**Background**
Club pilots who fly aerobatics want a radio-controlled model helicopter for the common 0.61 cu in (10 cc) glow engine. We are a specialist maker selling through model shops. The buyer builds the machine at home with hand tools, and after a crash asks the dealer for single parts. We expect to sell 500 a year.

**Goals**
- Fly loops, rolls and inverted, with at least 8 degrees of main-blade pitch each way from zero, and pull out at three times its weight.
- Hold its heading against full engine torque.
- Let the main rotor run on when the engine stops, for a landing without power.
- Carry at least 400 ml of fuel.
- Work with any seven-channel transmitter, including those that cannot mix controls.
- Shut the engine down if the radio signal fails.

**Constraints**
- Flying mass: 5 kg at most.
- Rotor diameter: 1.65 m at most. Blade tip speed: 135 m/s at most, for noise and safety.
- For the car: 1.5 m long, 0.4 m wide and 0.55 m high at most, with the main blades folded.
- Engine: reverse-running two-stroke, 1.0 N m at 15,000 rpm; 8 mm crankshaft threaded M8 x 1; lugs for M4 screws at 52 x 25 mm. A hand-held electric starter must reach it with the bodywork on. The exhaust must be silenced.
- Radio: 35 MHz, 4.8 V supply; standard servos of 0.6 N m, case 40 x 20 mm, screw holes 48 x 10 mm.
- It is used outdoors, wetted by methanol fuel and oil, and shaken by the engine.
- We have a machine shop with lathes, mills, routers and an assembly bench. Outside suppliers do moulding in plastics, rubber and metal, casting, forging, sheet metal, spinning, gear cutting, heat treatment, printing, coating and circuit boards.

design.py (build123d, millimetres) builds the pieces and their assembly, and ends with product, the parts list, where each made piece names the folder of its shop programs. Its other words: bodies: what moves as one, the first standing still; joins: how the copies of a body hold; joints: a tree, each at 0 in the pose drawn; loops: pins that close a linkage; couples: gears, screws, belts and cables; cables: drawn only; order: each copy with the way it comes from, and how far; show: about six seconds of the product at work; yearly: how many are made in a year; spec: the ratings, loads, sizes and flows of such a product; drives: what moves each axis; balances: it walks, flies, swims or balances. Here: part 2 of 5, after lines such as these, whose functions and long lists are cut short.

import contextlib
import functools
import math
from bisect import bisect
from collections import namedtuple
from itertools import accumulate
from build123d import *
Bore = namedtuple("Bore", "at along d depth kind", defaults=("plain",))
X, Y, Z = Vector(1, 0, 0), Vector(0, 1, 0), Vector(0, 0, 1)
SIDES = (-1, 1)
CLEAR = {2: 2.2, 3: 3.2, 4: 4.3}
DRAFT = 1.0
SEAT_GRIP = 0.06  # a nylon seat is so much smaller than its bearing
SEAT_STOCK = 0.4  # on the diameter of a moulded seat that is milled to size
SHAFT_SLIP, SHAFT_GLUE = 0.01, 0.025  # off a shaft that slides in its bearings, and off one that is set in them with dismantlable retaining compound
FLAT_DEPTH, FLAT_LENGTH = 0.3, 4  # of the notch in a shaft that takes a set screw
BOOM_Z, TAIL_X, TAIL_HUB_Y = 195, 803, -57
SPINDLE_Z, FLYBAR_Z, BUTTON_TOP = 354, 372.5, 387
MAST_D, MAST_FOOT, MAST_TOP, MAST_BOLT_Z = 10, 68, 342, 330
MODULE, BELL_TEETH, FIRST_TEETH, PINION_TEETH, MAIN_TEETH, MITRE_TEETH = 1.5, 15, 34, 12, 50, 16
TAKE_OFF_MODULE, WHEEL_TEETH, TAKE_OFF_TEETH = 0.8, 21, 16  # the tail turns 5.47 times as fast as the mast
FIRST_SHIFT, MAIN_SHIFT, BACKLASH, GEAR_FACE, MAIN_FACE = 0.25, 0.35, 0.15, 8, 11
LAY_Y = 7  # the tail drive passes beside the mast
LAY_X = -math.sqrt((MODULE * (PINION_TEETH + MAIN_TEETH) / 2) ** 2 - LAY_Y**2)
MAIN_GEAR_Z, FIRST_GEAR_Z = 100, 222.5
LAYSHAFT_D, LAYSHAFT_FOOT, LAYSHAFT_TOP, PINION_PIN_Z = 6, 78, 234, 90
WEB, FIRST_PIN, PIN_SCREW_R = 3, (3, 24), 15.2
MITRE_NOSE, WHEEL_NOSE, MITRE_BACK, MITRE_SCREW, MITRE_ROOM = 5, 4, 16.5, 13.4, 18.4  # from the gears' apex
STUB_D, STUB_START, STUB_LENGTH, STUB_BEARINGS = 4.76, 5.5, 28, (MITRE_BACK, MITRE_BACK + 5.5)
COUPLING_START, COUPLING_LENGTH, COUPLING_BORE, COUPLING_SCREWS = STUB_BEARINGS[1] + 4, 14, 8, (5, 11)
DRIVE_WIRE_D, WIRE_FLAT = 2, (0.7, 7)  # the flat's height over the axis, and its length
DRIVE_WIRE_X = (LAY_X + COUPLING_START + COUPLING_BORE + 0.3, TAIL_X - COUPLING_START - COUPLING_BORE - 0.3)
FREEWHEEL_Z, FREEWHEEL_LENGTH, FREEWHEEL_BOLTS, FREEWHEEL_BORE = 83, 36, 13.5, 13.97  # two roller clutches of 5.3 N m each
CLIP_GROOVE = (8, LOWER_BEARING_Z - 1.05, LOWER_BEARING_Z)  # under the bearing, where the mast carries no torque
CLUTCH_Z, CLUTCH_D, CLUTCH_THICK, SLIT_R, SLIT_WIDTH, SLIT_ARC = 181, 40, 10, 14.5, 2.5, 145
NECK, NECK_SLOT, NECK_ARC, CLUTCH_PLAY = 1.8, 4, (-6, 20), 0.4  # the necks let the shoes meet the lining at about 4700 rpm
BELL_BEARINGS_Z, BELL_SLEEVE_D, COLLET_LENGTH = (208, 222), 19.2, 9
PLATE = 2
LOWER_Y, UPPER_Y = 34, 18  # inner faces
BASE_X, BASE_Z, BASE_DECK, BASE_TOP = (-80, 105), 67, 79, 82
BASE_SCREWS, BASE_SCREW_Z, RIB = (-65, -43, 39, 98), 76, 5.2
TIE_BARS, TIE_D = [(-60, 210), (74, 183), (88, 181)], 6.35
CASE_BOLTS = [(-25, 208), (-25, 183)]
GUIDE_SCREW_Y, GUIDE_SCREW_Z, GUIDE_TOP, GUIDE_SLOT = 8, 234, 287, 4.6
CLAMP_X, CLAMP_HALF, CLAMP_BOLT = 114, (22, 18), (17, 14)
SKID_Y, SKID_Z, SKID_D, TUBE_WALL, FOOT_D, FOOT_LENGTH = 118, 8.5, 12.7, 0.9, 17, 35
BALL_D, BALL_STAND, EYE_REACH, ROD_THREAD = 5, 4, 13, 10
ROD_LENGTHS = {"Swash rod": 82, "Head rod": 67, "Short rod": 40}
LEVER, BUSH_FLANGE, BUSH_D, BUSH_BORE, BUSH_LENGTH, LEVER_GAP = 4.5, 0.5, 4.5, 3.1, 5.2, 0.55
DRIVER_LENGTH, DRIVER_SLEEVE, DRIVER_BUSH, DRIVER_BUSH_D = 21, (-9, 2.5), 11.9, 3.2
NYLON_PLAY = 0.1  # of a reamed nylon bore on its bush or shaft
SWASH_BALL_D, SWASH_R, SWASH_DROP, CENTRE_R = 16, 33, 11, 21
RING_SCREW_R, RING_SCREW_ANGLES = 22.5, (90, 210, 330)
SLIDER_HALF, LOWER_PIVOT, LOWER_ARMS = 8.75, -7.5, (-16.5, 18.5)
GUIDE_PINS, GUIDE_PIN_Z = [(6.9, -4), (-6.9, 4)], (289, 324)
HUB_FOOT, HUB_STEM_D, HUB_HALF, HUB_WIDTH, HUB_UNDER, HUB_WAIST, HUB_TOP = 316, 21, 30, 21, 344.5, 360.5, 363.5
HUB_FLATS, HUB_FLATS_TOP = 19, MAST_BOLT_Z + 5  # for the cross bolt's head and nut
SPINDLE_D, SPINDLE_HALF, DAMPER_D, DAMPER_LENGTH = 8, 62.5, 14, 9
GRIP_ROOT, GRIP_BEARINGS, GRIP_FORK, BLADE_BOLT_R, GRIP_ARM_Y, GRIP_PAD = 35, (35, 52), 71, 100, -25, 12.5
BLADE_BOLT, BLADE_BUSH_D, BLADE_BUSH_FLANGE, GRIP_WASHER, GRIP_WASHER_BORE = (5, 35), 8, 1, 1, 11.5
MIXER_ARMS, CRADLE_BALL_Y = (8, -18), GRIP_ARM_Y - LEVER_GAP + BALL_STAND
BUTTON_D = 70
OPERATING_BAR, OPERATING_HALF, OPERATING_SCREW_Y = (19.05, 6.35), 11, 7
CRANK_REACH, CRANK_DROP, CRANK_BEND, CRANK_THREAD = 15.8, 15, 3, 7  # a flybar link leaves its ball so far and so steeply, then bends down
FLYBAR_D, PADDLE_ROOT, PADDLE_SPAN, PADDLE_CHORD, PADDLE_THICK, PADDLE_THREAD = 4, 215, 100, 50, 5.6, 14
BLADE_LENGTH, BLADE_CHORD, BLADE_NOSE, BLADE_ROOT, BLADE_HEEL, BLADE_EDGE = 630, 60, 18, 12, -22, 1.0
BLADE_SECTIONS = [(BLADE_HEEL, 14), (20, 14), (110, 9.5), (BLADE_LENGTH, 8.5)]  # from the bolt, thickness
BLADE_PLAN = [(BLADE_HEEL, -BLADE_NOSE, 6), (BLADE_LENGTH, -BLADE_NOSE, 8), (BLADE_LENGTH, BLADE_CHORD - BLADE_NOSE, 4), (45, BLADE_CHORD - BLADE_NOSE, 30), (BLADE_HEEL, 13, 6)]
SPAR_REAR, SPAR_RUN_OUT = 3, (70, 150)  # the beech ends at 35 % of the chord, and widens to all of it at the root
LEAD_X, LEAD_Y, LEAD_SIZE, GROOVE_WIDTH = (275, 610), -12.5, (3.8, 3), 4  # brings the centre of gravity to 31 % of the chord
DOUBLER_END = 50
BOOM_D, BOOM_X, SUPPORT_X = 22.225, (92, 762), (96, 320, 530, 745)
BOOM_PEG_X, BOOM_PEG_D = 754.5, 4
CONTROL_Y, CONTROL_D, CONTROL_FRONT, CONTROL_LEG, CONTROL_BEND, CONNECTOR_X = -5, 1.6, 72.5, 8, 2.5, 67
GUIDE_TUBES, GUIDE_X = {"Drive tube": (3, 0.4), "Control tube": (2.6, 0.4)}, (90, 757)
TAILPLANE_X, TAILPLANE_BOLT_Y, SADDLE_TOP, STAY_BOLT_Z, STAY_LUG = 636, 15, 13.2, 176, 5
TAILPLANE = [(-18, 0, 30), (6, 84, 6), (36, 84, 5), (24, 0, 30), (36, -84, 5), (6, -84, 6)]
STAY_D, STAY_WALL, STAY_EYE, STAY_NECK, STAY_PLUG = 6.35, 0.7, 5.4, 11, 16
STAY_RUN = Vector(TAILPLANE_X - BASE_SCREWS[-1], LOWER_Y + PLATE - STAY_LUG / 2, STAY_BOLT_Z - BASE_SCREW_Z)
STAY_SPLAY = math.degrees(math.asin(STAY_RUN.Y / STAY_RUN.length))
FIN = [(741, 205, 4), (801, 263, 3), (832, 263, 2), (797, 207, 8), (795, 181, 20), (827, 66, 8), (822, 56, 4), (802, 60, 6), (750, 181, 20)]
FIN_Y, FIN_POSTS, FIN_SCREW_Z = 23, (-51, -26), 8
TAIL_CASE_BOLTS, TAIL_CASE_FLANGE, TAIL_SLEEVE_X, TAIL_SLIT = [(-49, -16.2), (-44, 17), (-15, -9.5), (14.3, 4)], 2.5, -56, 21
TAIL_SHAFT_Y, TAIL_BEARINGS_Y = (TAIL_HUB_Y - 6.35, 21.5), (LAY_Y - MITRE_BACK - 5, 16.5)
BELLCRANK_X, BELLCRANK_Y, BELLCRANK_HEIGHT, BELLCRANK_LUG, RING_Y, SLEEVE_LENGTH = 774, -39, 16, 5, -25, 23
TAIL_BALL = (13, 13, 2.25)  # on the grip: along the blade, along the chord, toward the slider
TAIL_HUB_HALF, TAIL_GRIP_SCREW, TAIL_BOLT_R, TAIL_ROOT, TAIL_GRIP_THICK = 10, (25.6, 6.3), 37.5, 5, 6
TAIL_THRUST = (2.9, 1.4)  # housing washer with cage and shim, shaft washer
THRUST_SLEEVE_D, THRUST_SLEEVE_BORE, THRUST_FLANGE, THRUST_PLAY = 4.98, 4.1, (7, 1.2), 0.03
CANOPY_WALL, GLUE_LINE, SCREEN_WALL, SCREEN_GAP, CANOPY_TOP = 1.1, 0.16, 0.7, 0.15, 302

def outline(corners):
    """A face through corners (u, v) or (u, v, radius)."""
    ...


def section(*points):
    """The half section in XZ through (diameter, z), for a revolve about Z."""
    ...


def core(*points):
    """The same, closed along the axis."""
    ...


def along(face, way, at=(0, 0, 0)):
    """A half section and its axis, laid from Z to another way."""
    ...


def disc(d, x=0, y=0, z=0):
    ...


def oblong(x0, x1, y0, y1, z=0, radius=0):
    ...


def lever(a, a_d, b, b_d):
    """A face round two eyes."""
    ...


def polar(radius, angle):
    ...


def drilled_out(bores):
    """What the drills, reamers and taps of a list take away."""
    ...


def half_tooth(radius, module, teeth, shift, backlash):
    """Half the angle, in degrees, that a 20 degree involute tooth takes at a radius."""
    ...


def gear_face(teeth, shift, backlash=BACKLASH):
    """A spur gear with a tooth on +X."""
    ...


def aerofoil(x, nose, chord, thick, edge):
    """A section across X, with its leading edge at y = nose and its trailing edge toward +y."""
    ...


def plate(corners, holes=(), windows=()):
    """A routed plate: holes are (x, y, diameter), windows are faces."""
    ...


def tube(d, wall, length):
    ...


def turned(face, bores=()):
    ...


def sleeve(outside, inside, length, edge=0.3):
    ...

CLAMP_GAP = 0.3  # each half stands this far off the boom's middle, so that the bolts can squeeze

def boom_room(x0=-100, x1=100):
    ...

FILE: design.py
HEXAGON, PILLAR_SEAT, NUT_Z = 14.287, BELL_BEARINGS_Z[0] - CLUTCH_Z - CLUTCH_THICK, BELL_BEARINGS_Z[1] + 5
PILLAR_BORES, PILLAR_THREAD = [Bore((0, 0, 0), Z, 8, 11, "tap")], (PILLAR_SEAT + 21, PILLAR_SEAT + 29)
NUT_RELIEF = 3
NUT_BORES = [Bore((0, 0, NUT_RELIEF), Z, 8, 8.5, "tap"), Bore((0, 0, 0), Z, 8.5, NUT_RELIEF)]


def from_hexagon(face, bores):
    with BuildPart() as piece:
        revolve(face, Axis.Z)
        with BuildSketch():
            RegularPolygon(HEXAGON / 2, 6, major_radius=False)
        extrude(amount=60, mode=Mode.INTERSECT)
        add(drilled_out(bores), mode=Mode.SUBTRACT)
    return piece.part


def make_pillar():
    """Screws onto the crankshaft (M8 x 1), clamps clutch, fan hub and collet, and carries the bell's bearings."""
    end = PILLAR_THREAD[1]
    return from_hexagon(core((14, 0), (17, 1), (17, PILLAR_SEAT - 1.5), (14, PILLAR_SEAT - 0.4), (10.6, PILLAR_SEAT - 0.4), (10.6, PILLAR_SEAT), (8, PILLAR_SEAT), (8, end - 0.7), (6.6, end)), PILLAR_BORES)


def make_starter_nut():
    """The deep nut, with the cone for the electric starter."""
    return from_hexagon(core((10.6, 0), (10.6, 0.6), (14, 0.6), (17, 1.6), (17, 10), (14, 11), (5, 25)), NUT_BORES)


LINING_D, BELL_RIM = CLUTCH_D + 3.4, CLUTCH_Z + 1
BELL_TEETH_Z, LINING_LENGTH = FIRST_GEAR_Z - GEAR_FACE / 2 - 1, 10
BELL_FOOT = BELL_BEARINGS_Z[0]  # the origin of the bell and of its pinion


def bell_bore(stock=0.0):
    drum = [(LINING_D + 0.06 - stock - 0.2 * bool(stock) * k, LINING_LENGTH * k) for k in (0, 1)]
    return [*((d, BELL_RIM - BELL_FOOT + z) for d, z in (*drum, (LINING_D - 2, 10), (LINING_D - 2.2, 11.5), (22.8, 11.5))), (22.3, 0)]


def make_bell(bored=True):
    """The drum, moulded on its steel pinion; the lining's seat is then bored true."""
    rim, top = BELL_RIM - BELL_FOOT, BELL_TEETH_Z - BELL_FOOT
    with BuildPart() as bell:
        revolve(core((47.2, rim), (46.8, rim + 13), (45, rim + 14), (27.6, rim + 14), (26.8, top)), Axis.Z)
        revolve(core(*bell_bore(0 if bored else SEAT_STOCK), (BELL_SLEEVE_D, 0), (BELL_SLEEVE_D, top)), Axis.Z, mode=Mode.SUBTRACT)
    return bell.part


BELL_PINION_Z, BELL_SEAT_D, BELL_PINION_BORE = (BELL_TEETH_Z - BELL_FOOT, NUT_Z - BELL_FOOT), 16.03, 14.5


def make_bell_pinion(toothed=True):
    """A knurled sleeve with the teeth at its top, and a bearing's seat at each end."""
    (low, high), seat = BELL_PINION_Z, BELL_SEAT_D - (0 if toothed else 0.2)
    with BuildPart() as pinion:
        extrude(disc(BELL_SLEEVE_D), low)
        extrude(Pos(0, 0, low) * (gear_face(BELL_TEETH, FIRST_SHIFT, 0.08) if toothed else disc(MODULE * (BELL_TEETH + 2 + 2 * FIRST_SHIFT))), high - low)
        revolve(core((16.6, 0), (seat, 0.3), (seat, 5), (BELL_PINION_BORE, 5), (BELL_PINION_BORE, high - 5), (seat, high - 5), (seat, high - 0.3), (16.6, high)), Axis.Z, mode=Mode.SUBTRACT)
    return pinion.part


def make_bell_spacer():
    """Between the inner rings of the bell's bearings."""
    return sleeve(11.112, 8.1, BELL_BEARINGS_Z[1] - BELL_BEARINGS_Z[0] - 5, 0.4)


def make_lining():
    return sleeve(LINING_D, CLUTCH_D + CLUTCH_PLAY, LINING_LENGTH)


# ================================================================ gears and shafts
def webbed_gear(teeth, shift, hub_d, face):
    """A rim on a web."""
    rim = MODULE * (teeth + 2 * shift - 2.5) - 6
    with BuildPart() as gear:
        extrude(Pos(0, 0, -face / 2) * gear_face(teeth, shift), face)
        for s in SIDES:
            revolve(section((hub_d, s * WEB / 2), (rim - 0.4, s * WEB / 2), (rim, s * face / 2), (hub_d, s * face / 2)), Axis.Z, mode=Mode.SUBTRACT)
    return gear.part


FIRST_HUB = (BOOM_Z + MITRE_BACK + 5 - FIRST_GEAR_Z, LAYSHAFT_TOP - FIRST_GEAR_Z)
FIRST_GEAR_BORES = [Bore((0, 0, FIRST_HUB[1]), -Z, LAYSHAFT_D, FIRST_HUB[1] - FIRST_HUB[0] + 1, "ream"),
                    *(Bore((s * PIN_SCREW_R, 0, -WEB / 2), Z, 3, (WEB + GEAR_FACE) / 2 + 1.1, "tap") for s in SIDES)]


def make_first_gear(drilled=True):
    """A long pin lies in a slot through its web, and a screw with a large washer keeps each end in."""
    (foot, top), (pin_d, pin_length) = FIRST_HUB, FIRST_PIN
    with BuildPart() as gear:
        add(webbed_gear(FIRST_TEETH, -FIRST_SHIFT, 12, GEAR_FACE))
        revolve(core((8.4, foot), (8.6, -GEAR_FACE / 2), (14.8, -GEAR_FACE / 2), (15.2, 0), (14.8, top)), Axis.Z)
        extrude(Pos(0, 0, WEB / 2) * lever((-PIN_SCREW_R, 0), 7.6, (PIN_SCREW_R, 0), 7.6), (GEAR_FACE - WEB) / 2, dir=Z)
        extrude(oblong(-pin_length / 2 - 0.05, pin_length / 2 + 0.05, -pin_d / 2, pin_d / 2, foot), pin_d / 2 - foot, mode=Mode.SUBTRACT)
        revolve(core((LAYSHAFT_D - 0.3, foot), (LAYSHAFT_D - 0.7, top)), Axis.Z, mode=Mode.SUBTRACT)
        if drilled:
            add(drilled_out(FIRST_GEAR_BORES), mode=Mode.SUBTRACT)
    return gear.part


def make_main_gear():
    with BuildPart() as gear:
        add(webbed_gear(MAIN_TEETH, -MAIN_SHIFT, 10, MAIN_FACE))
        Cylinder(9.55, MAIN_FACE, mode=Mode.SUBTRACT)
        with PolarLocations(FREEWHEEL_BOLTS, 4):
            Cylinder(CLEAR[3] / 2, MAIN_FACE, mode=Mode.SUBTRACT)
        with PolarLocations(25, 6):
            Cylinder(5, MAIN_FACE, mode=Mode.SUBTRACT)
    return gear.part


FLANGE_TOP = MAIN_GEAR_Z - WEB / 2 - FREEWHEEL_Z
FREEWHEEL_BORES = [Bore(polar(FREEWHEEL_BOLTS, 90 * k) + Z * FLANGE_TOP, -Z, 3, 6.2, "tap") for k in range(4)]


def make_freewheel_hub():
    top = FREEWHEEL_LENGTH
    return turned(section((FREEWHEEL_BORE, 0.4), (14.8, 0), (18.4, 0), (19, 0.3), (19, FLANGE_TOP - 5), (34, FLANGE_TOP - 5), (34, FLANGE_TOP), (19, FLANGE_TOP), (19, top - 0.4), (18.2, top), (14.8, top), (FREEWHEEL_BORE, top - 0.4)), FREEWHEEL_BORES)


PINION_FOOT = BASE_DECK + 6
PINION_TEETH_Z = [MAIN_GEAR_Z + s * (MAIN_FACE + 1) / 2 - PINION_FOOT for s in SIDES]
PINION_BORES = [Bore((-6.5, 0, PINION_PIN_Z - PINION_FOOT), X, 2, 14, "ream")]


def make_pinion(toothed=True):
    low, high = PINION_TEETH_Z
    with BuildPart() as pinion:
        revolve(core((10, 0), (10, 0.6), (13, 1.5), (13, low)), Axis.Z)
        extrude(Pos(0, 0, low) * (gear_face(PINION_TEETH, MAIN_SHIFT, 0.08) if toothed else disc(MODULE * (PINION_TEETH + 2 + 2 * MAIN_SHIFT))), high - low)
        revolve(core((LAYSHAFT_D, 0), (LAYSHAFT_D, high)), Axis.Z, mode=Mode.SUBTRACT)
        if toothed:
            add(drilled_out(PINION_BORES), mode=Mode.SUBTRACT)
    return pinion.part


MITRE_BORES, MITRE_PARTING = [Bore((6.2, 0, MITRE_SCREW), -X, 3, 5.1, "tap")], 11


def bevel_gear(bore, drilled, module=1, teeth=MITRE_TEETH, mate=MITRE_TEETH, nose=MITRE_NOSE):
    """With its apex at the origin, and a tooth and its set screw on +X. The flanks are those of the spur gear on its back cone."""
    pitch, heel, cone = module * teeth / 2, module * mate / 2, math.atan(teeth / mate)
    back, out, down = pitch / math.cos(cone), module * math.cos(cone), module * math.sin(cone)
    tip, flank = pitch + out, []
    for rise in (-1.25, 0, 1.3):
        gap = 180 / teeth - half_tooth(back + rise * module, module, 2 * back / module, 0, 0.14) / math.cos(cone)
        flank.append(((pitch + rise * out) / (heel - rise * down), gap))

    def gap_at(z):
        left, right = ([polar(r * z, s * gap) + Z * z for r, gap in flank] for s in SIDES)
        return Face(Wire([Edge.make_three_point_arc(*left), Edge.make_line(left[2], right[2]), Edge.make_three_point_arc(*right), Edge.make_line(right[0], left[0])]))

    with BuildPart() as gear:
        revolve(core((2 * nose * tip / (heel - down), nose), (2 * tip, heel - down), (2 * tip, MITRE_PARTING), (12.4, MITRE_PARTING), (12.4, MITRE_BACK - 0.6), (bore + 2.2, MITRE_BACK - 0.4), (bore + 2.2, MITRE_BACK)), Axis.Z)
        gap = Solid.make_loft([gap_at(z).outer_wire() for z in (nose - 1, MITRE_PARTING + 0.5)], True)
        add([gap.rotate(Axis.Z, (k + 0.5) * 360 / teeth) for k in range(teeth)], mode=Mode.SUBTRACT)
        revolve(core((bore if drilled else bore - 0.3, 0), (bore if drilled else bore - 0.3, MITRE_BACK)), Axis.Z, mode=Mode.SUBTRACT)
        if drilled:
            add(drilled_out(MITRE_BORES), mode=Mode.SUBTRACT)
    return gear.part


def make_mitre_gear(drilled=True):
    return bevel_gear(LAYSHAFT_D, drilled)


def make_small_bore_mitre_gear(drilled=True):
    return bevel_gear(STUB_D, drilled)


def make_take_off_wheel(drilled=True):
    return bevel_gear(LAYSHAFT_D, drilled, TAKE_OFF_MODULE, WHEEL_TEETH, TAKE_OFF_TEETH, WHEEL_NOSE)


def make_take_off_pinion(drilled=True):
    return bevel_gear(STUB_D, drilled, TAKE_OFF_MODULE, TAKE_OFF_TEETH, WHEEL_TEETH, STUB_START)


def notch(d, z):
    """What is ground out of a shaft under a set screw on its +X side; the ends keep the screw from sliding along."""
    return Solid.extrude(oblong(d / 2 - FLAT_DEPTH, d, -d, d, z - FLAT_LENGTH / 2), Z * FLAT_LENGTH)


def groove(d, z0, z1):
    """What is turned out for a clip."""
    return Solid.revolve(section((d, z0), (d + 4, z0), (d + 4, z1), (d, z1)), 360, Axis.Z)


def shaft(d, z0, z1, bores=(), under=SHAFT_SLIP, flats=()):
    """Ground under its nominal size, with a lead-in at each end."""
    with BuildPart() as piece:
        add(turned(core((d - 0.7, z0), (d - under, z0 + 0.35), (d - under, z1 - 0.35), (d - 0.7, z1)), bores))
        for z in flats:
            add(notch(d, z), mode=Mode.SUBTRACT)
    return piece.part


MAST_BORES = [Bore((0, -MAST_D / 2, MAST_BOLT_Z), Y, 3.1, MAST_D + 1)]


def make_mast():
    with BuildPart() as mast:
        add(shaft(MAST_D, MAST_FOOT, MAST_TOP, MAST_BORES))
        add(groove(*CLIP_GROOVE), mode=Mode.SUBTRACT)
    return mast.part


LAYSHAFT_BORES = [Bore((-LAYSHAFT_D / 2, 0, z), X, d, LAYSHAFT_D + 1, "ream") for d, z in ((2, PINION_PIN_Z), (FIRST_PIN[0], FIRST_GEAR_Z))]
LAYSHAFT_FLATS, STUB_FLATS = [BOOM_Z + MITRE_SCREW], [MITRE_SCREW - STUB_START, COUPLING_START + COUPLING_SCREWS[0] - STUB_START]


def make_layshaft():
    return shaft(LAYSHAFT_D, LAYSHAFT_FOOT, LAYSHAFT_TOP, LAYSHAFT_BORES, SHAFT_GLUE, LAYSHAFT_FLATS)


def make_stub_shaft():
    """3/16 in: the tail take-off, and the tail gearbox's input."""
    return shaft(STUB_D, 0, STUB_LENGTH, flats=STUB_FLATS)


COLLAR_BORES = [Bore((9, 0, 4.2), -X, 3, 5.3, "tap")]


def make_mast_collar():
    return turned(section((10.02, 0), (14.6, 0), (14.6, 0.6), (18, 0.6), (18, 6.9), (17.4, 7.2), (10.02, 7.2)), COLLAR_BORES)


COUPLING_BORES = [Bore((5.5, 0, z), -X, 3, deep, "tap") for z, deep in zip(COUPLING_SCREWS, (4.3, 5.6))]


def make_coupling():
    end = COUPLING_LENGTH
    return turned(section((STUB_D + 0.04, 0), (7, 0), (7, 1.9), (11, 1.9), (11, end - 0.4), (10.2, end), (2.05, end), (2.05, COUPLING_BORE), (STUB_D + 0.04, COUPLING_BORE)), COUPLING_BORES)


def make_drive_wire():
    """With a flat at each end for the couplings' set screws."""
    length, (high, long) = DRIVE_WIRE_X[1] - DRIVE_WIRE_X[0], WIRE_FLAT
    with BuildPart() as wire:
        add(tube(DRIVE_WIRE_D, 0, length))
        for z in (0, length - long):
            extrude(oblong(high, 2, -2, 2, z), long, mode=Mode.SUBTRACT)
    return wire.part


def stub_room(end):
    """The room round a stub shaft: its gear, two bearings and their lips."""
    a, b = STUB_BEARINGS
    return [(MITRE_ROOM, 0), (MITRE_ROOM, a), (12.7, a), (12.7, a + 4), (10.4, a + 4), (10.4, b), (12.7, b), (12.7, b + 4), (10.4, b + 4), (10.4, end)]


def gear_case_rooms(hand, past=0.0):
    upright = [(9.4, -17.5 - past), (9.4, -16), (13, -16), (13, -11), (9.4, -11), (9.4, -9.6), (MITRE_ROOM + 0.2, -9.6), (MITRE_ROOM + 0.2, MITRE_BACK),
               (13, MITRE_BACK), (13, MITRE_BACK + 5), (10.4, MITRE_BACK + 5), (10.4, MITRE_BACK + 6.2 + past)]
    return [Solid.revolve(face, 360, axis) for face, axis in (along(core(*upright), Y), along(core(*stub_room(COUPLING_START + 1.4 + past)), X * hand))]


def gear_case_half(hand, reach):
    """Half of the case round the layshaft (Y) and the take-off (hand * X); its bosses reach out to the upper frame."""
    end, top = COUPLING_START + 1.4, MITRE_BACK + 6.2
    bosses = [(TIE_BARS[0], 9.8, TIE_D + 0.1), *((place, 7, CLEAR[3]) for place in CASE_BOLTS)]
    with BuildPart() as case:
        revolve(*along(core((17.4, -17.5), (17.4, -11.4), (22, -11.4), (22, MITRE_BACK + 2), (17.4, MITRE_BACK + 2), (17.4, top)), Y))
        revolve(*along(core((21.8, 0), (21.8, MITRE_BACK + 1.8), (17, MITRE_BACK + 1.8), (17, end)), X * hand))
        extrude(outline([(hand * u, v, r) for u, v, r in ((-9, -9, 0), (8, -15.5, 0), (end, -15.5, 3), (end, 18, 3), (-9, 20, 0))]), 2.4, dir=Z)
        for (x, z), d, hole in bosses:
            extrude(disc(d, hand * (x - LAY_X), z - BOOM_Z), reach, taper=0.5)
            extrude(-disc(hole + reach / 55, hand * (x - LAY_X), z - BOOM_Z, reach), reach, taper=0.5, mode=Mode.SUBTRACT)
        add(gear_case_rooms(hand), mode=Mode.SUBTRACT)
        split(bisect_by=Plane.XY)
    return case.part


def make_gear_case():
    return gear_case_half(1, UPPER_Y + LAY_Y)


def make_gear_case_cover():
    return gear_case_half(-1, UPPER_Y - LAY_Y)


# ================================================================ swashplate and lower mixers
def socket_d(z):
    return 2 * math.sqrt(((SWASH_BALL_D + 0.08) / 2) ** 2 - z * z)


def make_swivel_ball():
    with BuildPart() as ball:
        Sphere(SWASH_BALL_D / 2)
        Cylinder(SWASH_BALL_D, 10, mode=Mode.INTERSECT)
        Hole((MAST_D + 0.03) / 2)
    return ball.part


CENTRE_RING_BORES = [Bore(polar(CENTRE_R - BALL_STAND, 90 * k), polar(-1, 90 * k), 2, 4.6, "tap") for k in range(4)]
RING_GROOVE = (23.9, -16.3, -15)  # DIN 471, 25


def make_centre_ring(grooved=True):
    rim = 2 * (CENTRE_R - BALL_STAND)
    with BuildPart() as ring:
        revolve(section((21.4, -17.8), (24.2, -17.8), (24.97, -17.3), (24.97, -8), (28.6, -8), (28.6, -3.2), (rim, -3.2), (rim, 2.8), (rim - 0.8, 3.2), (14, 3.2), (14, 0), (19, 0), (19, -12)), Axis.Z)
        Sphere(socket_d(0) / 2, mode=Mode.SUBTRACT)
        add(drilled_out(CENTRE_RING_BORES), mode=Mode.SUBTRACT)
        if grooved:
            add(groove(*RING_GROOVE), mode=Mode.SUBTRACT)
    return ring.part


def make_ball_retainer():
    with BuildPart() as retainer:
        revolve(section((14, 0), (18.6, 0), (19.03, -0.4), (19.03, -6), (socket_d(3.2), -6), (socket_d(3.2), -3.2), (14, -3.2)), Axis.Z)
        Sphere(socket_d(0) / 2, mode=Mode.SUBTRACT)
    return retainer.part


# The three balls lie 120 degrees apart; each stud's seat, and the way that it points.
SWASH_STUDS = [(Vector(SWASH_R, BALL_STAND, -SWASH_DROP), -Y), *((polar(SWASH_R - BALL_STAND, s * 120) - Z * SWASH_DROP, polar(1, s * 120)) for s in SIDES)]
MAIN_RING_BORES = [*(Bore(at, -way, 2, 4.6, "tap") for at, way in SWASH_STUDS), Bore((-27, 0, -SWASH_DROP), X, 3.03, 6, "ream")]
RING_SCREWS = [tuple(polar(RING_SCREW_R, angle))[:2] for angle in RING_SCREW_ANGLES]


def make_main_ring(drilled=True):
    under, seat = -SWASH_DROP - RIB / 2, 37 - SEAT_GRIP - (0 if drilled else SEAT_STOCK)
    with BuildPart() as ring:
        for angle, reach in ((120, SWASH_R - BALL_STAND), (-120, SWASH_R - BALL_STAND), (180, 27)):
            extrude(Rot(0, 0, angle) * oblong(19, reach, -2.7, 2.7, under), RIB)
        extrude(Pos(0, 0, under) * outline([(19, BALL_STAND), (SWASH_R + 3, BALL_STAND, 1), (SWASH_R + 3, BALL_STAND + 4.6, 1), (16, 12.5)]), RIB)
        for x, y in RING_SCREWS:
            revolve(*along(core((5.6, -15), (5.7, under), (5.5, -6.6)), Z, (x, y, 0)))
        revolve(section((37.6, -15), (42.6, -15), (42.8, under), (42.4, -6.6), (34, -6.6), (34, -8), (seat, -8), (seat, -14.2), (37 - SEAT_GRIP, -14.5)), Axis.Z)
        for x, y in RING_SCREWS:
            extrude(disc(1.9, x, y, -15), 6, taper=0.5, mode=Mode.SUBTRACT)
        if drilled:
            add(drilled_out(MAIN_RING_BORES), mode=Mode.SUBTRACT)
    return ring.part


def make_swash_retainer():
    """Shuts the bearing's outer ring into the main ring."""
    with BuildPart() as retainer:
        with BuildSketch():
            Circle(21.3)
            add([lever(Vector(screw) / 1.5, 12, screw, 6.4) for screw in RING_SCREWS])
            Circle(17.3, mode=Mode.SUBTRACT)
            with Locations(*RING_SCREWS):
                Circle(1.2, mode=Mode.SUBTRACT)
        extrude(amount=PLATE)
    return retainer.part


def make_guide_bush():
    """Slides on the swashplate's pin, and runs in the guide."""
    side = [(GUIDE_SLOT - 0.15, 2.1), (6.35, 2.1), (6.35, 2.9), (BUSH_BORE, 2.9)]
    return turned(section(*side, *((d, -z) for d, z in side[::-1])))


SLIDER_BORES = [Bore((s * LOWER_PIVOT, -s * SLIDER_HALF, 0), Y * s, 3, 7.6, "tap") for s in SIDES]
SLIDER_BORES += [Bore((0, 0, 7), -Z, MAST_D + NYLON_PLAY, 15, "ream"), *(Bore((x, y, 7), -Z, 2.2, 15) for x, y in GUIDE_PINS)]


def make_slider(drilled=True):
    with BuildPart() as slider:
        extrude(oblong(-11.5, 11.5, -SLIDER_HALF, SLIDER_HALF, -2.7, 1.5), 5.4)
        revolve(core((12.9, -7), (13.2, 0), (12.9, 7)), Axis.Z)
        Hole((MAST_D - 0.4) / 2)
        if drilled:
            add(drilled_out(SLIDER_BORES), mode=Mode.SUBTRACT)
    return slider.part


def arm_bores(arms):
    return [Bore((0, 0, LEVER), -Z, BUSH_D + NYLON_PLAY, LEVER + 1, "ream"), *(Bore((x, 0, LEVER), -Z, 2, LEVER + 0.9, "tap") for x in arms)]


def mixer_arm(arms, drilled):
    with BuildPart() as arm:
        with BuildSketch():
            for x in arms:
                add(lever((0, 0), 8.6, (x, 0), 5.6))
            Circle((BUSH_D - 0.4) / 2, mode=Mode.SUBTRACT)
        extrude(amount=LEVER)
        if drilled:
            add(drilled_out(arm_bores(arms)), mode=Mode.SUBTRACT)
    return arm.part


def make_lower_mixer(drilled=True):
    return mixer_arm(LOWER_ARMS, drilled)


def make_upper_mixer(drilled=True):
    return mixer_arm(MIXER_ARMS, drilled)


DRIVER_BORES = [Bore((DRIVER_LENGTH - EYE_REACH, 0, 0), -X, 2, 4.2, "tap"), Bore((0, 0, DRIVER_SLEEVE[1]), -Z, DRIVER_BUSH_D + NYLON_PLAY, DRIVER_BUSH + 1, "ream")]


def make_driver_arm(drilled=True):
    """A sleeve on its pin (Z), with a boss (X) for a ball link. It drives the swashplate, and sets the tail blades' pitch."""
    low, high = DRIVER_SLEEVE
    with BuildPart() as arm:
        revolve(core((5.7, low), (6, 0), (5.9, high)), Axis.Z)
        revolve(*along(core((4.8, 0), (4.8, DRIVER_LENGTH - EYE_REACH)), X))
        revolve(core((DRIVER_BUSH_D - 0.4, low), (DRIVER_BUSH_D - 0.4, high)), Axis.Z, mode=Mode.SUBTRACT)
        if drilled:
            add(drilled_out(DRIVER_BORES), mode=Mode.SUBTRACT)
    return arm.part


def make_driver_bush():
    return sleeve(DRIVER_BUSH_D, 2.05, DRIVER_BUSH, 0.15)


def flanged_bush(length):
    return turned(section((BUSH_BORE, 0), (6.35, 0), (6.35, BUSH_FLANGE), (BUSH_D, BUSH_FLANGE), (BUSH_D, length - 0.2), (BUSH_D - 0.4, length), (BUSH_BORE, length)))


def make_pivot_bush():
    return flanged_bush(BUSH_LENGTH)


def make_swash_rod():
    return tube(2, 0, ROD_LENGTHS["Swash rod"])


def make_head_rod():
    return tube(2, 0, ROD_LENGTHS["Head rod"])


def make_short_rod():
    return tube(2, 0, ROD_LENGTHS["Short rod"])


# ================================================================ rotor head
HUB_PLAN = [(-HUB_HALF, -9.5, 1), (0, -HUB_WIDTH / 2 - 0.5, 100), (HUB_HALF, -9.5, 1), (HUB_HALF, 9.5, 1), (0, HUB_WIDTH / 2 + 0.5, 100), (-HUB_HALF, 9.5, 1)]
HUB_POST, HUB_POST_TOP, HUB_RECESS = (HUB_HALF - 6, 4.5), FLYBAR_Z + 4, 19
HUB_MAST_BORES = [Bore((0, 0, HUB_FOOT), Z, MAST_D, MAST_TOP + 1 - HUB_FOOT, "ream"), *(Bore((x, y, HUB_FOOT), Z, 2, GUIDE_PIN_Z[1] - HUB_FOOT + 0.6, "ream") for x, y in GUIDE_PINS)]
HUB_CROSS_BORES = [Bore((0, -HUB_FLATS / 2, MAST_BOLT_Z), Y, 3.1, HUB_FLATS + 1), *(Bore((s * HUB_HALF, 0, SPINDLE_Z), X * -s, 9.6, HUB_HALF + 0.5) for s in SIDES),
                   *(Bore((s * HUB_HALF, 0, FLYBAR_Z), X * -s, 3, 7.2, "tap") for s in SIDES)]


def make_hub(drilled=True):
    with BuildPart() as hub:
        extrude(Pos(0, 0, HUB_UNDER) * outline(HUB_PLAN), HUB_TOP - HUB_UNDER, dir=Z)
        extrude(oblong(-HUB_RECESS, HUB_RECESS, -15, 15, HUB_WAIST), 5, mode=Mode.SUBTRACT)
        extrude(disc(HUB_STEM_D, z=HUB_FOOT), HUB_UNDER - HUB_FOOT)
        for s in SIDES:
            extrude(oblong(-8, 8, *sorted((s * HUB_FLATS / 2, s * HUB_STEM_D)), HUB_FOOT), HUB_FLATS_TOP - HUB_FOOT, mode=Mode.SUBTRACT)
            extrude(oblong(*sorted((s * HUB_POST[0], s * HUB_HALF)), -HUB_POST[1], HUB_POST[1], HUB_TOP, 1.5), HUB_POST_TOP - HUB_TOP)
            if drilled:
                revolve(*along(core((DAMPER_D, HUB_HALF - DAMPER_LENGTH), (DAMPER_D, HUB_HALF)), X * s, (0, 0, SPINDLE_Z)), mode=Mode.SUBTRACT)
        if drilled:
            add(drilled_out(HUB_MAST_BORES + HUB_CROSS_BORES), mode=Mode.SUBTRACT)
    return hub.part


def make_damper():
    return turned(section((SPINDLE_D - 0.2, 0), (DAMPER_D - 1.5, 0), (DAMPER_D, 2), (DAMPER_D, DAMPER_LENGTH + 1), (SPINDLE_D - 0.2, DAMPER_LENGTH + 1)))


SHIM_LENGTH = GRIP_ROOT - HUB_HALF - 0.8


def make_conical_shim():
    return turned(section((SPINDLE_D + 0.1, 0), (12.7, 0), (12.7, 1), (10.4, SHIM_LENGTH - 0.6), (10.4, SHIM_LENGTH), (SPINDLE_D + 0.1, SHIM_LENGTH)))


SPINDLE_BORES = [Bore((0, 0, s * SPINDLE_HALF), Z * -s, 4, 10.5, "tap") for s in SIDES]


def make_spindle():
    return shaft(SPINDLE_D, -SPINDLE_HALF, SPINDLE_HALF, SPINDLE_BORES)


def make_safety_washer():
    return turned(section((4.1, 0), (12.7, 0), (12.7, 0.8), (8, 2), (4.1, 2)))


def make_grip_spacer():
    """Between the inner rings of a grip's bearings."""
    return sleeve(11.112, SPINDLE_D + 0.1, GRIP_BEARINGS[1] - GRIP_BEARINGS[0] - 5, 0.4)


def make_grip_washer():
    """Spreads the blade's pull from the outer bearing over the grip's ledge."""
    return turned(section((GRIP_WASHER_BORE, 0), (15.875, 0), (15.875, GRIP_WASHER), (GRIP_WASHER_BORE, GRIP_WASHER)))


def make_cheek_bush():
    """Goes through a grip's cheek up to the blade, so that the bolt is sheared and not bent."""
    bore, outside, long = BLADE_BOLT[0] + 0.03, BLADE_BUSH_D + 0.04, GRIP_PAD - BLADE_ROOT / 2
    return turned(section((bore, -long), (outside - 0.6, -long), (outside, 0.3 - long), (outside, 0), (12.7, 0), (12.7, BLADE_BUSH_FLANGE), (bore, BLADE_BUSH_FLANGE)))


GRIP_BORES = [Bore((0, GRIP_ARM_Y, 0), Y, 3.1, LEVER + 1), Bore((BLADE_BOLT_R, 0, GRIP_PAD), -Z, BLADE_BUSH_D, 2 * GRIP_PAD + 1, "ream")]
GRIP_LEDGE = GRIP_BEARINGS[1] - GRIP_WASHER


def grip_cores(past=0.0, stock=0.0):
    """The room for the inner bearing; and that for the outer bearing, the thrust race and the blade."""
    (inner, outer), seat = GRIP_BEARINGS, 16 - SEAT_GRIP
    faces = [along(core((16.6, inner - 1 - past), (16.6, inner), (seat, inner + 0.4), (seat - stock, inner + 0.7), (seat - stock, inner + 5), (14.6, inner + 5), (14.4, GRIP_LEDGE - 5), (11.9, GRIP_LEDGE - 3), (11.8, GRIP_LEDGE)), X),
             along(core((seat - stock, GRIP_LEDGE), (seat - stock, outer + 4.3), (seat, outer + 4.6), (16.1, outer + 5), (16.3, outer + 5.5), (16.8, BLADE_BOLT_R + 11), (16.8, BLADE_BOLT_R + 12 + past)), X)]
    near, far = (Solid.revolve(face, 360, axis) for face, axis in faces)
    return near, far.fuse(Solid.make_box(BLADE_BOLT_R + 12 + past - GRIP_FORK, 32, BLADE_ROOT, Plane((GRIP_FORK, -16, -BLADE_ROOT / 2))))

def make_grip(drilled=True):
    """Along +X from the hub's middle; its arm on the leading side carries the upper mixer."""
    tip, inside = BLADE_BOLT_R + 10, GRIP_ARM_Y + LEVER
    with BuildPart() as grip:
        revolve(*along(core((22, GRIP_ROOT), (23, GRIP_ROOT + 1), (24.4, GRIP_BEARINGS[1]), (27.4, GRIP_FORK - 4), (27.4, GRIP_FORK + 6), (24, tip - 3), (21, tip)), X))
        extrude(outline([(GRIP_ROOT - 1, -15), (GRIP_FORK, -15), (tip + 0.5, -9.6, 8), (tip + 0.5, 9.6, 8), (GRIP_FORK, 15), (GRIP_ROOT - 1, 15)]), 15, taper=DRAFT, both=True, mode=Mode.INTERSECT)
        revolve(*along(core((14, -GRIP_PAD), (14.6, 0), (14, GRIP_PAD)), Z, (BLADE_BOLT_R, 0, 0)))
        extrude(outline([(-4.5, GRIP_ARM_Y), (36, GRIP_ARM_Y, 10), (44, -17), (37.5, -17), (34, inside, 4), (-4.5, inside)]), 4, both=True)
        extrude(outline([(39, -21), (53, -9.5), (41, -9.5), (37, -19)]), 2, both=True)
        fillet(grip.edges().filter_by(Axis.Y).group_by(Axis.X)[0], 3)
        add(grip_cores(stock=0 if drilled else SEAT_STOCK), mode=Mode.SUBTRACT)
        if drilled:
            add(drilled_out(GRIP_BORES), mode=Mode.SUBTRACT)
    return grip.part


LUG_X, CRADLE_LUG_Y = HUB_HALF + LEVER_GAP, CRADLE_BALL_Y - BALL_STAND
FLYBAR_LUG_Y, FLYBAR_LUG_THICK = 19, 5  # the outer lugs stand inboard of the upper mixers, which rise to the flybar at full pitch
CRADLE_BORES = [*(Bore((s * (LUG_X + LEVER), 0, 0), X * -s, BUSH_D + 0.1, LEVER + 1, "ream") for s in SIDES),
                *(Bore((0, s * (FLYBAR_LUG_Y + FLYBAR_LUG_THICK), 0), Y * -s, FLYBAR_D + 0.1, FLYBAR_LUG_Y + FLYBAR_LUG_THICK - OPERATING_HALF + 1, "ream") for s in SIDES),
                *(Bore((s * MIXER_ARMS[1], s * (CRADLE_LUG_Y - LEVER), 0), Y * s, 2, LEVER + 0.9, "tap") for s in SIDES)]
CRADLE_RIM = 3.2  # above the flybar; it clears the pitch links' eyes


def make_cradle(drilled=True):
    """The head button: a dish that rocks on the hub (X) and carries the flybar (Y) in four lugs."""
    top, r = BUTTON_TOP - FLYBAR_Z, BUTTON_D / 2

    def dome(wall):
        edge = [(r - wall, CRADLE_RIM), (r - wall - 0.2, top - 6 - wall / 3), (r - wall - 2, top - 4.2 - wall * 0.8)]
        return Plane.XZ * Face(Wire([Edge.make_line((0, CRADLE_RIM), edge[0]), Edge.make_line(*edge[:2]), Edge.make_line(*edge[1:]),
                                     Edge.make_tangent_arc((0, top - wall), (1, 0), edge[2]), Edge.make_line((0, top - wall), (0, CRADLE_RIM))]))

    def lug(d, height, thick):
        """Hangs along -Y, with its hole along Z and draft on every face."""
        side = outline([(-d / 2, -d / 2, d / 2 - 0.2), (d / 2, -d / 2, d / 2 - 0.2), (d / 2 + 0.2, height), (-d / 2 - 0.2, height)])
        wedge = [Plane.XZ.offset(-y) * oblong(-d, d, -y / 95, thick + y / 95) for y in (-d, height + 1)]
        return Solid.extrude(Pos(0, 0, -1) * side, Z * (thick + 2)) & Solid.make_loft([face.outer_wire() for face in wedge])

    with BuildPart() as cradle:
        revolve(dome(0), Axis.Z)
        revolve(dome(2), Axis.Z, mode=Mode.SUBTRACT)
        for s in SIDES:
            for at, way, d, height, thick in (((s * LUG_X, 0, 0), X * s, 9, top - 5.4, LEVER), ((0, s * FLYBAR_LUG_Y, 0), Y * s, 9, top - 3, FLYBAR_LUG_THICK), ((0, s * (OPERATING_HALF + 0.1), 0), Y * s, 8.4, top - 1.6, 4.5),
                                              ((s * MIXER_ARMS[1], s * CRADLE_LUG_Y, 0), Y * -s, 6, top - 5.4, LEVER)):
                add(Plane(at, x_dir=Z.cross(way), z_dir=way) * lug(d, height, thick))
        if drilled:
            add(drilled_out(CRADLE_BORES), mode=Mode.SUBTRACT)
    return cradle.part


OPERATING_R = OPERATING_BAR[0] / 2 + BALL_STAND
OPERATING_BORES = [*(Bore((s * OPERATING_BAR[0] / 2, 0, 0), X * -s, 2, 4.8, "tap") for s in SIDES),
                   *(Bore((OPERATING_BAR[0] / 2, s * OPERATING_SCREW_Y, 0), -X, 3, OPERATING_BAR[0] / 2 - 0.4, "tap") for s in SIDES)]
OPERATING_REAM = Bore((0, -OPERATING_HALF, 0), Y, FLYBAR_D + 0.03, 2 * OPERATING_HALF + 1, "ream")


def make_operating_arm():
    """Its two balls lie on the cradle's rocking axis, so that teeter leaves the paddles' pitch alone; two set screws stand in the flybar's notches."""
    with BuildPart() as arm:
        Box(OPERATING_BAR[0], 2 * OPERATING_HALF, OPERATING_BAR[1])
        add(drilled_out([OPERATING_REAM, *OPERATING_BORES]), mode=Mode.SUBTRACT)
    return arm.part


FLYBAR_LENGTH = 2 * (PADDLE_ROOT + PADDLE_THREAD)


def make_flybar():
    with BuildPart() as bar:
        add(tube(FLYBAR_D, 0, FLYBAR_LENGTH))
        add([notch(FLYBAR_D, FLYBAR_LENGTH / 2 + s * OPERATING_SCREW_Y) for s in SIDES], mode=Mode.SUBTRACT)
    return bar.part


CRANK_ANGLE, CRANK_START = 90 - CRANK_DROP, EYE_REACH - CRANK_THREAD
CRANK_LEGS = (CRANK_REACH - CRANK_START - CRANK_BEND * math.tan(math.radians(CRANK_ANGLE / 2)), 65)


def flybar_rod_path():
    with BuildLine(Plane.XZ) as path:
        top = Line((0, 0), (0, CRANK_LEGS[0]))
        bend = JernArc(top @ 1, top % 1, CRANK_BEND, -CRANK_ANGLE)
        Line(bend @ 1, bend @ 1 + (bend % 1) * CRANK_LEGS[1])
    return path.wire()


def make_flybar_rod():
    """Cranked over the hub to a ball of the operating arm."""
    with BuildPart() as rod:
        sweep(disc(2), flybar_rod_path())
    return rod.part


PADDLE_BORES, PADDLE_PILOT = [Bore((0, 0, 0), X, 4, PADDLE_THREAD + 1, "tap")], [(3.3, 0), (3.3, PADDLE_THREAD + 2.4), (1, PADDLE_THREAD + 3.2)]


def make_paddle(drilled=True):
    nose, tail = -0.28 * PADDLE_CHORD, 0.72 * PADDLE_CHORD
    with BuildPart() as paddle:
        extrude(aerofoil(0, nose, PADDLE_CHORD, PADDLE_THICK, 1), PADDLE_SPAN, dir=X)
        extrude(outline([(-1, nose - 0.5, 3), (PADDLE_SPAN, nose - 0.5, 8), (PADDLE_SPAN, tail + 0.5, 3), (-1, tail + 0.5, 2)]), 4, both=True, mode=Mode.INTERSECT)
        revolve(*along(core((7.6, 0), (7.6, PADDLE_THREAD - 2), (4.4, PADDLE_THREAD + 12)), X))
        revolve(*along(core(*PADDLE_PILOT), X), mode=Mode.SUBTRACT)
        if drilled:
            add(drilled_out(PADDLE_BORES), mode=Mode.SUBTRACT)
    return paddle.part


TRAILING_PLAN = [(SPAR_RUN_OUT[0], BLADE_CHORD - BLADE_NOSE + 1), (SPAR_RUN_OUT[1], SPAR_REAR, 60), (BLADE_LENGTH + 1, SPAR_REAR), (BLADE_LENGTH + 1, BLADE_CHORD - BLADE_NOSE + 1)]
BLADE_TRIM = [(x, y + (0.2 if y > 20 else -0.2 if y < 0 else 0), r) for x, y, r in BLADE_PLAN]  # clear of the nose and the edge
DOUBLER_PLAN = [(BLADE_HEEL, 2 - BLADE_NOSE, 6), (DOUBLER_END, 2 - BLADE_NOSE, 1), (DOUBLER_END, 22, 1), (2, 22, 6), (BLADE_HEEL, 12, 6)]
DOUBLER_Z, GROOVE_TOP = BLADE_ROOT / 2 - PLATE, LEAD_SIZE[1] / 2


@functools.cache
def blade_body():
    """The whole blade; the origin is its bolt."""
    with BuildPart() as blade:
        loft([aerofoil(x + way, -BLADE_NOSE, BLADE_CHORD, thick, BLADE_EDGE) for (x, thick), way in zip(BLADE_SECTIONS, (-1, 0, 0, 1))], ruled=True)
        extrude(outline(BLADE_TRIM), BLADE_ROOT / 2, both=True, mode=Mode.INTERSECT)
    return blade.part


def lead_groove():
    return Pos(0, 0, GROOVE_TOP) * lever((LEAD_X[0], LEAD_Y), GROOVE_WIDTH, (LEAD_X[1], LEAD_Y), GROOVE_WIDTH)


def make_main_blade():
    """The beech spar and root, with a rebate for each doubler and a groove for the lead."""
    with BuildPart() as blade:
        add(blade_body())
        extrude(outline(TRAILING_PLAN), BLADE_ROOT, both=True, mode=Mode.SUBTRACT)
        for s in SIDES:
            extrude(oblong(BLADE_HEEL - 1, DOUBLER_END, -BLADE_CHORD, BLADE_CHORD, s * DOUBLER_Z), BLADE_ROOT, dir=Z * s, mode=Mode.SUBTRACT)
        extrude(lead_groove(), BLADE_ROOT, dir=-Z, mode=Mode.SUBTRACT)
        Hole(BLADE_BUSH_D / 2)
    return blade.part


def make_trailing_edge():
    with BuildPart() as edge:
        add(blade_body())
        extrude(Pos(0, GLUE_LINE) * outline(TRAILING_PLAN), BLADE_ROOT, both=True, mode=Mode.INTERSECT)
    return edge.part


def make_root_doubler():
    return plate(DOUBLER_PLAN, [(0, 0, BLADE_BUSH_D)])


def make_blade_lead():
    with BuildPart() as lead:
        extrude(oblong(*LEAD_X, LEAD_Y - LEAD_SIZE[0] / 2, LEAD_Y + LEAD_SIZE[0] / 2), LEAD_SIZE[1] / 2, both=True)
    return lead.part


def make_groove_filler():
    """Epoxy over the lead, sanded flush."""
    with BuildPart() as filler:
        extrude(Pos(0, 0, -LEAD_SIZE[1]) * lead_groove(), BLADE_ROOT, dir=-Z)
        add(blade_body(), mode=Mode.INTERSECT)
    return filler.part


def make_root_bush():
    return sleeve(7.938, BLADE_BOLT[0] + 0.03, BLADE_ROOT - 0.1)


# ================================================================ tail
BOOM_BORES = [Bore(way * s * BOOM_D / 2 + Z * (x - BOOM_X[0]), way * -s, d, 2) for way, x, d in ((X, CLAMP_X, 3.1), (Y, BOOM_PEG_X, BOOM_PEG_D + 0.1)) for s in SIDES]


def make_boom():
    """The holes take the clamp's two screws and the tail case's two pegs."""
    with BuildPart() as boom:
        add(tube(BOOM_D, TUBE_WALL, BOOM_X[1] - BOOM_X[0]))
        add(drilled_out(BOOM_BORES), mode=Mode.SUBTRACT)
    return boom.part


def make_drive_tube():
    return tube(*GUIDE_TUBES["Drive tube"], GUIDE_X[1] - GUIDE_X[0])


def make_control_tube():
    return tube(*GUIDE_TUBES["Control tube"], GUIDE_X[1] - GUIDE_X[0])


def make_boom_support():
    with BuildPart() as support:
        with BuildSketch():
            Circle(BOOM_D / 2 - TUBE_WALL - 0.05)
            for y, (d, _) in zip((LAY_Y, CONTROL_Y), GUIDE_TUBES.values()):
                add(disc(d + 0.1, y), mode=Mode.SUBTRACT)
        extrude(amount=PLATE)
    return support.part


CONTROL_RUN = BELLCRANK_X - CONTROL_FRONT - CONTROL_BEND


def make_control_wire():
    """16 gauge; its rear end is bent down into the bellcrank, which lies just under it."""
    with BuildPart() as wire:
        with BuildLine(Plane.XZ) as path:
            run = Line((0, 0), (CONTROL_RUN, 0))
            bend = JernArc(run @ 1, run % 1, CONTROL_BEND, -90)
            Line(bend @ 1, bend @ 1 + (bend % 1) * (CONTROL_LEG - CONTROL_BEND))
        with BuildSketch(Plane.YZ):
            Circle(CONTROL_D / 2)
        sweep(path=path.line)
    return wire.part


CONNECTOR_X_ENDS, CONNECTOR_BAR, CONNECTOR_STEP, TONGUE = (-3, 15), (11.112, 6.35), 5.5, 4.2
CONNECTOR_SIDE = BALL_STAND + TONGUE - CONNECTOR_BAR[0]
CONNECTOR_BORES = [Bore((CONNECTOR_X_ENDS[1], 0, 0), -X, 1.7, CONNECTOR_X_ENDS[1] - CONNECTOR_STEP + 0.5), Bore((0, BALL_STAND, 0), Y, 2, TONGUE + 0.9, "tap"),
                   *(Bore((x, 0, CONNECTOR_BAR[1] / 2), -Z, 2, 3.4, "tap") for x in (8, 12.5))]


def make_wire_connector():
    """Its tongue holds the ball (the origin) on the wire's own axis."""
    (x0, x1), far = CONNECTOR_X_ENDS, BALL_STAND + TONGUE
    with BuildPart() as connector:
        with BuildSketch():
            add(outline([(x0, BALL_STAND), (CONNECTOR_STEP, BALL_STAND), (CONNECTOR_STEP, CONNECTOR_SIDE), (x1, CONNECTOR_SIDE), (x1, far), (x0, far)]))
        extrude(amount=CONNECTOR_BAR[1] / 2, both=True)
        add(drilled_out(CONNECTOR_BORES), mode=Mode.SUBTRACT)
    return connector.part


STAY_CLAMP_BOSS = 8.2
STAY_CLAMP_BORES = [Bore((0, -STAY_LUG / 2, BOOM_Z - STAY_BOLT_Z), Y, CLEAR[3], STAY_LUG + 1)]
TAILPLANE_CLAMP_BORES = [Bore((0, s * TAILPLANE_BOLT_Y, SADDLE_TOP), -Z, 3, SADDLE_TOP + 0.8, "tap") for s in SIDES]


def saddle(boss_top, hole, bores, lug=False):
    """Half of the clamp that carries the tailplane and the stays."""
    with BuildPart() as half:
        revolve(*along(core((2 * SADDLE_TOP, -14), (2 * SADDLE_TOP, 14)), X))
        extrude(oblong(-8, 8, -TAILPLANE_BOLT_Y - 4.4, TAILPLANE_BOLT_Y + 4.4, radius=4), 3)
        for s in SIDES:
            extrude(disc(7.6, 0, s * TAILPLANE_BOLT_Y), boss_top, taper=0.6)
            extrude(-disc(hole, 0, s * TAILPLANE_BOLT_Y, boss_top), boss_top, taper=0.6, mode=Mode.SUBTRACT)
        if lug:
            reach = BOOM_Z - STAY_BOLT_Z + 4.6
            loft([oblong(-half_length, half_length, -STAY_LUG / 2 - draft, STAY_LUG / 2 + draft, z) for half_length, draft, z in ((12, 0.07, 11.5), (3.5, -0.07, reach))])
        if bores:
            add(drilled_out(bores), mode=Mode.SUBTRACT)
        add(boom_room(), mode=Mode.SUBTRACT)
        split(bisect_by=Plane.XY.offset(CLAMP_GAP))
    return half.part


def make_tailplane_clamp(drilled=True):
    return saddle(SADDLE_TOP, 2.5, drilled and TAILPLANE_CLAMP_BORES)


def make_stay_clamp(drilled=True):
    return saddle(STAY_CLAMP_BOSS, CLEAR[3] + 0.2, drilled and STAY_CLAMP_BORES, lug=True)


def make_tailplane():
    return plate(TAILPLANE, [(0, s * TAILPLANE_BOLT_Y, CLEAR[3]) for s in SIDES])


def make_fin():
    return plate(FIN, [(TAIL_X + x, BOOM_Z + s * FIN_SCREW_Z, CLEAR[3]) for x in FIN_POSTS for s in SIDES])


STAY_LENGTH = STAY_RUN.length - 2 * STAY_NECK
STAY_EYE_PLANE = Plane.XY.rotated((0, STAY_SPLAY, 0))
STAY_END_BORES = [Bore(STAY_EYE_PLANE.z_dir * (STAY_EYE / 2), -STAY_EYE_PLANE.z_dir, CLEAR[3], STAY_EYE + 1)]


def make_stay():
    return tube(STAY_D, STAY_WALL, STAY_LENGTH)


def make_stay_end(drilled=True):
    """A plug along X, with its eye set over to lie flat on the frame."""
    plug = STAY_D - 2 * STAY_WALL - 0.06
    with BuildPart() as end:
        extrude(STAY_EYE_PLANE * lever((0, 0), 8.6, (5, 0), 5), STAY_EYE / 2, both=True)
        revolve(*along(core((3.4, 5), (STAY_D, STAY_NECK - 0.6), (STAY_D, STAY_NECK), (plug, STAY_NECK), (plug, STAY_NECK + STAY_PLUG - 0.5), (plug - 1, STAY_NECK + STAY_PLUG)), X))
        if drilled:
            add(drilled_out(STAY_END_BORES), mode=Mode.SUBTRACT)
    return end.part


def tail_case_rooms(hand, past=0.0):
    """The room inside the tail case: boom, input shaft with its coupling, output shaft and control wire."""
    left, right = TAIL_BEARINGS_Y
    output = [(9.4, left - 1.5 - past), (9.4, left), (13, left), (13, left + 5), (MITRE_ROOM + 0.2, left + 5), (MITRE_ROOM + 0.2, right - 1.2), (10.6, right - 1.2), (10.6, right), (13, right), (13, right + 5), (9.4, right + 5), (9.4, FIN_Y + past)]
    socket, end = TAIL_X - BOOM_X[1], COUPLING_START + 1.4
    faces = [along(core(*stub_room(end), (12.6, end), (12.6, socket + 1)), -X, (0, hand * LAY_Y, 0)), along(core(*output), Y * hand),
             along(core((2, socket - 0.5), (BOOM_D, socket), (BOOM_D, past - TAIL_SLEEVE_X)), -X), along(core((2, TAIL_X - BELLCRANK_X - 8), (2, socket + 1)), -X, (0, hand * CONTROL_Y, 0))]
    slit = Solid.make_box(TAIL_SLIT + past, 60, CLAMP_GAP, Plane((TAIL_SLEEVE_X - past, -30, 0)))  # so that the front screws squeeze the boom
    return [*(Solid.revolve(face, 360, axis) for face, axis in faces), slit]


def fin_bores(hand):
    return [Bore((x, hand * FIN_Y, FIN_SCREW_Z), Y * -hand, 3, 7, "tap") for x in FIN_POSTS]


TAIL_TOP_BORES, TAIL_BOSS = fin_bores(1), 5.5
TAIL_BASE_BORES = [*fin_bores(-1), *(Bore((x, -y, 0), Z, 2, TAIL_BOSS + 0.9, "tap") for x, y in TAIL_CASE_BOLTS)]


def tail_case_half(hand, bores):
    """hand 1 is the top; -1 is the base, drawn upside down, with the control wire's slot. Each has a peg for the boom and a lug for the bellcrank's bolt."""
    left, socket, pivot = TAIL_BEARINGS_Y[0], TAIL_X - BOOM_X[1], (BELLCRANK_X - TAIL_X, hand * BELLCRANK_Y)
    flange = [(TAIL_SLEEVE_X, -19.4, 3), (-43, -19.4, 3), (-36, -12.6, 4), (0, -12.6, 0), (17.4, -1, 4), (17.4, 9, 4), (0, 20, 0), (-22, 21.4, 0), (TAIL_SLEEVE_X, 21.4, 3)]
    with BuildPart() as case:
        revolve(*along(core((20, socket - 2.6), (BOOM_D + 4.2, socket), (BOOM_D + 4.2, -TAIL_SLEEVE_X)), -X))
        revolve(*along(core((22, 0), (22, MITRE_BACK + 1.8), (17, MITRE_BACK + 1.8), (17, socket)), -X, (0, hand * LAY_Y, 0)))
        revolve(*along(core((17, left - 1.5), (17, left + 3), (22.4, left + 3), (22.4, TAIL_BEARINGS_Y[1] + 0.6), (17, TAIL_BEARINGS_Y[1] + 0.6), (17, FIN_Y)), Y * hand))
        extrude(outline([(x, hand * y, r) for x, y, r in flange]), TAIL_CASE_FLANGE, dir=Z)
        extrude(lever(pivot, 9, (pivot[0] - 4, hand * -8), 18), BELLCRANK_LUG if hand > 0 else TAIL_CASE_FLANGE, dir=Z)
        extrude(disc(CLEAR[3], *pivot), BELLCRANK_LUG, mode=Mode.SUBTRACT)
        for x in FIN_POSTS:
            extrude(oblong(x - 2.7, x + 2.7, *sorted((hand * 13.6, hand * FIN_Y))), FIN_SCREW_Z + 3, taper=0.6)
        if hand < 0:
            extrude(lever((pivot[0] - 7.2, -CONTROL_Y), 2.2, (pivot[0] + 6.9, -CONTROL_Y), 2.2), TAIL_CASE_FLANGE, dir=Z, mode=Mode.SUBTRACT)
        for x, y in TAIL_CASE_BOLTS:
            if hand < 0:
                extrude(disc(5, x, -y), TAIL_BOSS, taper=DRAFT)
            else:
                extrude(disc(CLEAR[2], x, y), TAIL_CASE_FLANGE, mode=Mode.SUBTRACT)
        add(tail_case_rooms(hand), mode=Mode.SUBTRACT)
        revolve(*along(core((BOOM_PEG_D - 1, BOOM_D / 2 - 2.4), (BOOM_PEG_D, BOOM_D / 2 - 1.4), (BOOM_PEG_D, BOOM_D / 2 + 1)), Z, (BOOM_PEG_X - TAIL_X, 0, 0)))
        split(bisect_by=Plane.XY)
        if bores:
            add(drilled_out(bores), mode=Mode.SUBTRACT)
    return case.part


def make_tail_case_top(drilled=True):
    return tail_case_half(1, drilled and TAIL_TOP_BORES)


def make_tail_case_base(drilled=True):
    return tail_case_half(-1, drilled and TAIL_BASE_BORES)


TAIL_SHAFT_FLATS = [TAIL_HUB_Y, LAY_Y - MITRE_SCREW]


def make_tail_shaft():
    return shaft(LAYSHAFT_D, *TAIL_SHAFT_Y, under=SHAFT_GLUE, flats=TAIL_SHAFT_FLATS)


def make_bearing_spacer():
    return sleeve(7.938, 6.1, TAIL_BEARINGS_Y[1] - LAY_Y + MITRE_NOSE, 0.2)


TAIL_HUB_TAPS = [Bore((0, 0, s * TAIL_HUB_HALF), Z * -s, 4, 8.6, "tap") for s in SIDES]
TAIL_HUB_BORES = [Bore((0, -6.35, 0), Y, LAYSHAFT_D, 13.7, "ream"), Bore((6.35, 0, 0), -X, 3, 4.7, "tap")]


def make_tail_hub():
    side = [(12.7, 6), (9, 8), (6.6, 8), (6.6, TAIL_HUB_HALF)]
    return turned(core(*((d, -z) for d, z in side[::-1]), *side), TAIL_HUB_TAPS + TAIL_HUB_BORES)


TAIL_STACK = TAIL_HUB_HALF + 8 + sum(TAIL_THRUST)  # where two bearings and a thrust race end
TAIL_RACE_X, TAIL_SCREW_SEAT = TAIL_STACK - sum(TAIL_THRUST), TAIL_STACK + THRUST_PLAY + THRUST_FLANGE[1]
TAIL_GRIP_EAR, TAIL_GRIP_FORK = 4, TAIL_STACK + 6.8
TAIL_GRIP_BORES = [Bore((TAIL_BALL[0] + BALL_STAND, TAIL_BALL[1], TAIL_BALL[2]), X, 2, 4.6, "tap"), Bore((*TAIL_GRIP_SCREW, 0), Z, 2, TAIL_GRIP_EAR + 0.9, "tap")]
TAIL_GRIP_ROOM = [(7.2, TAIL_HUB_HALF - 1.6), (7.2, TAIL_HUB_HALF), (9, TAIL_HUB_HALF), (9, TAIL_RACE_X), (10, TAIL_RACE_X), (10, TAIL_STACK - TAIL_THRUST[1] - 0.2),
                  (10.3, TAIL_STACK - TAIL_THRUST[1]), (10.3, TAIL_STACK + 0.2), (7.6, TAIL_STACK + 0.2), (7.6, TAIL_SCREW_SEAT + 4.4)]
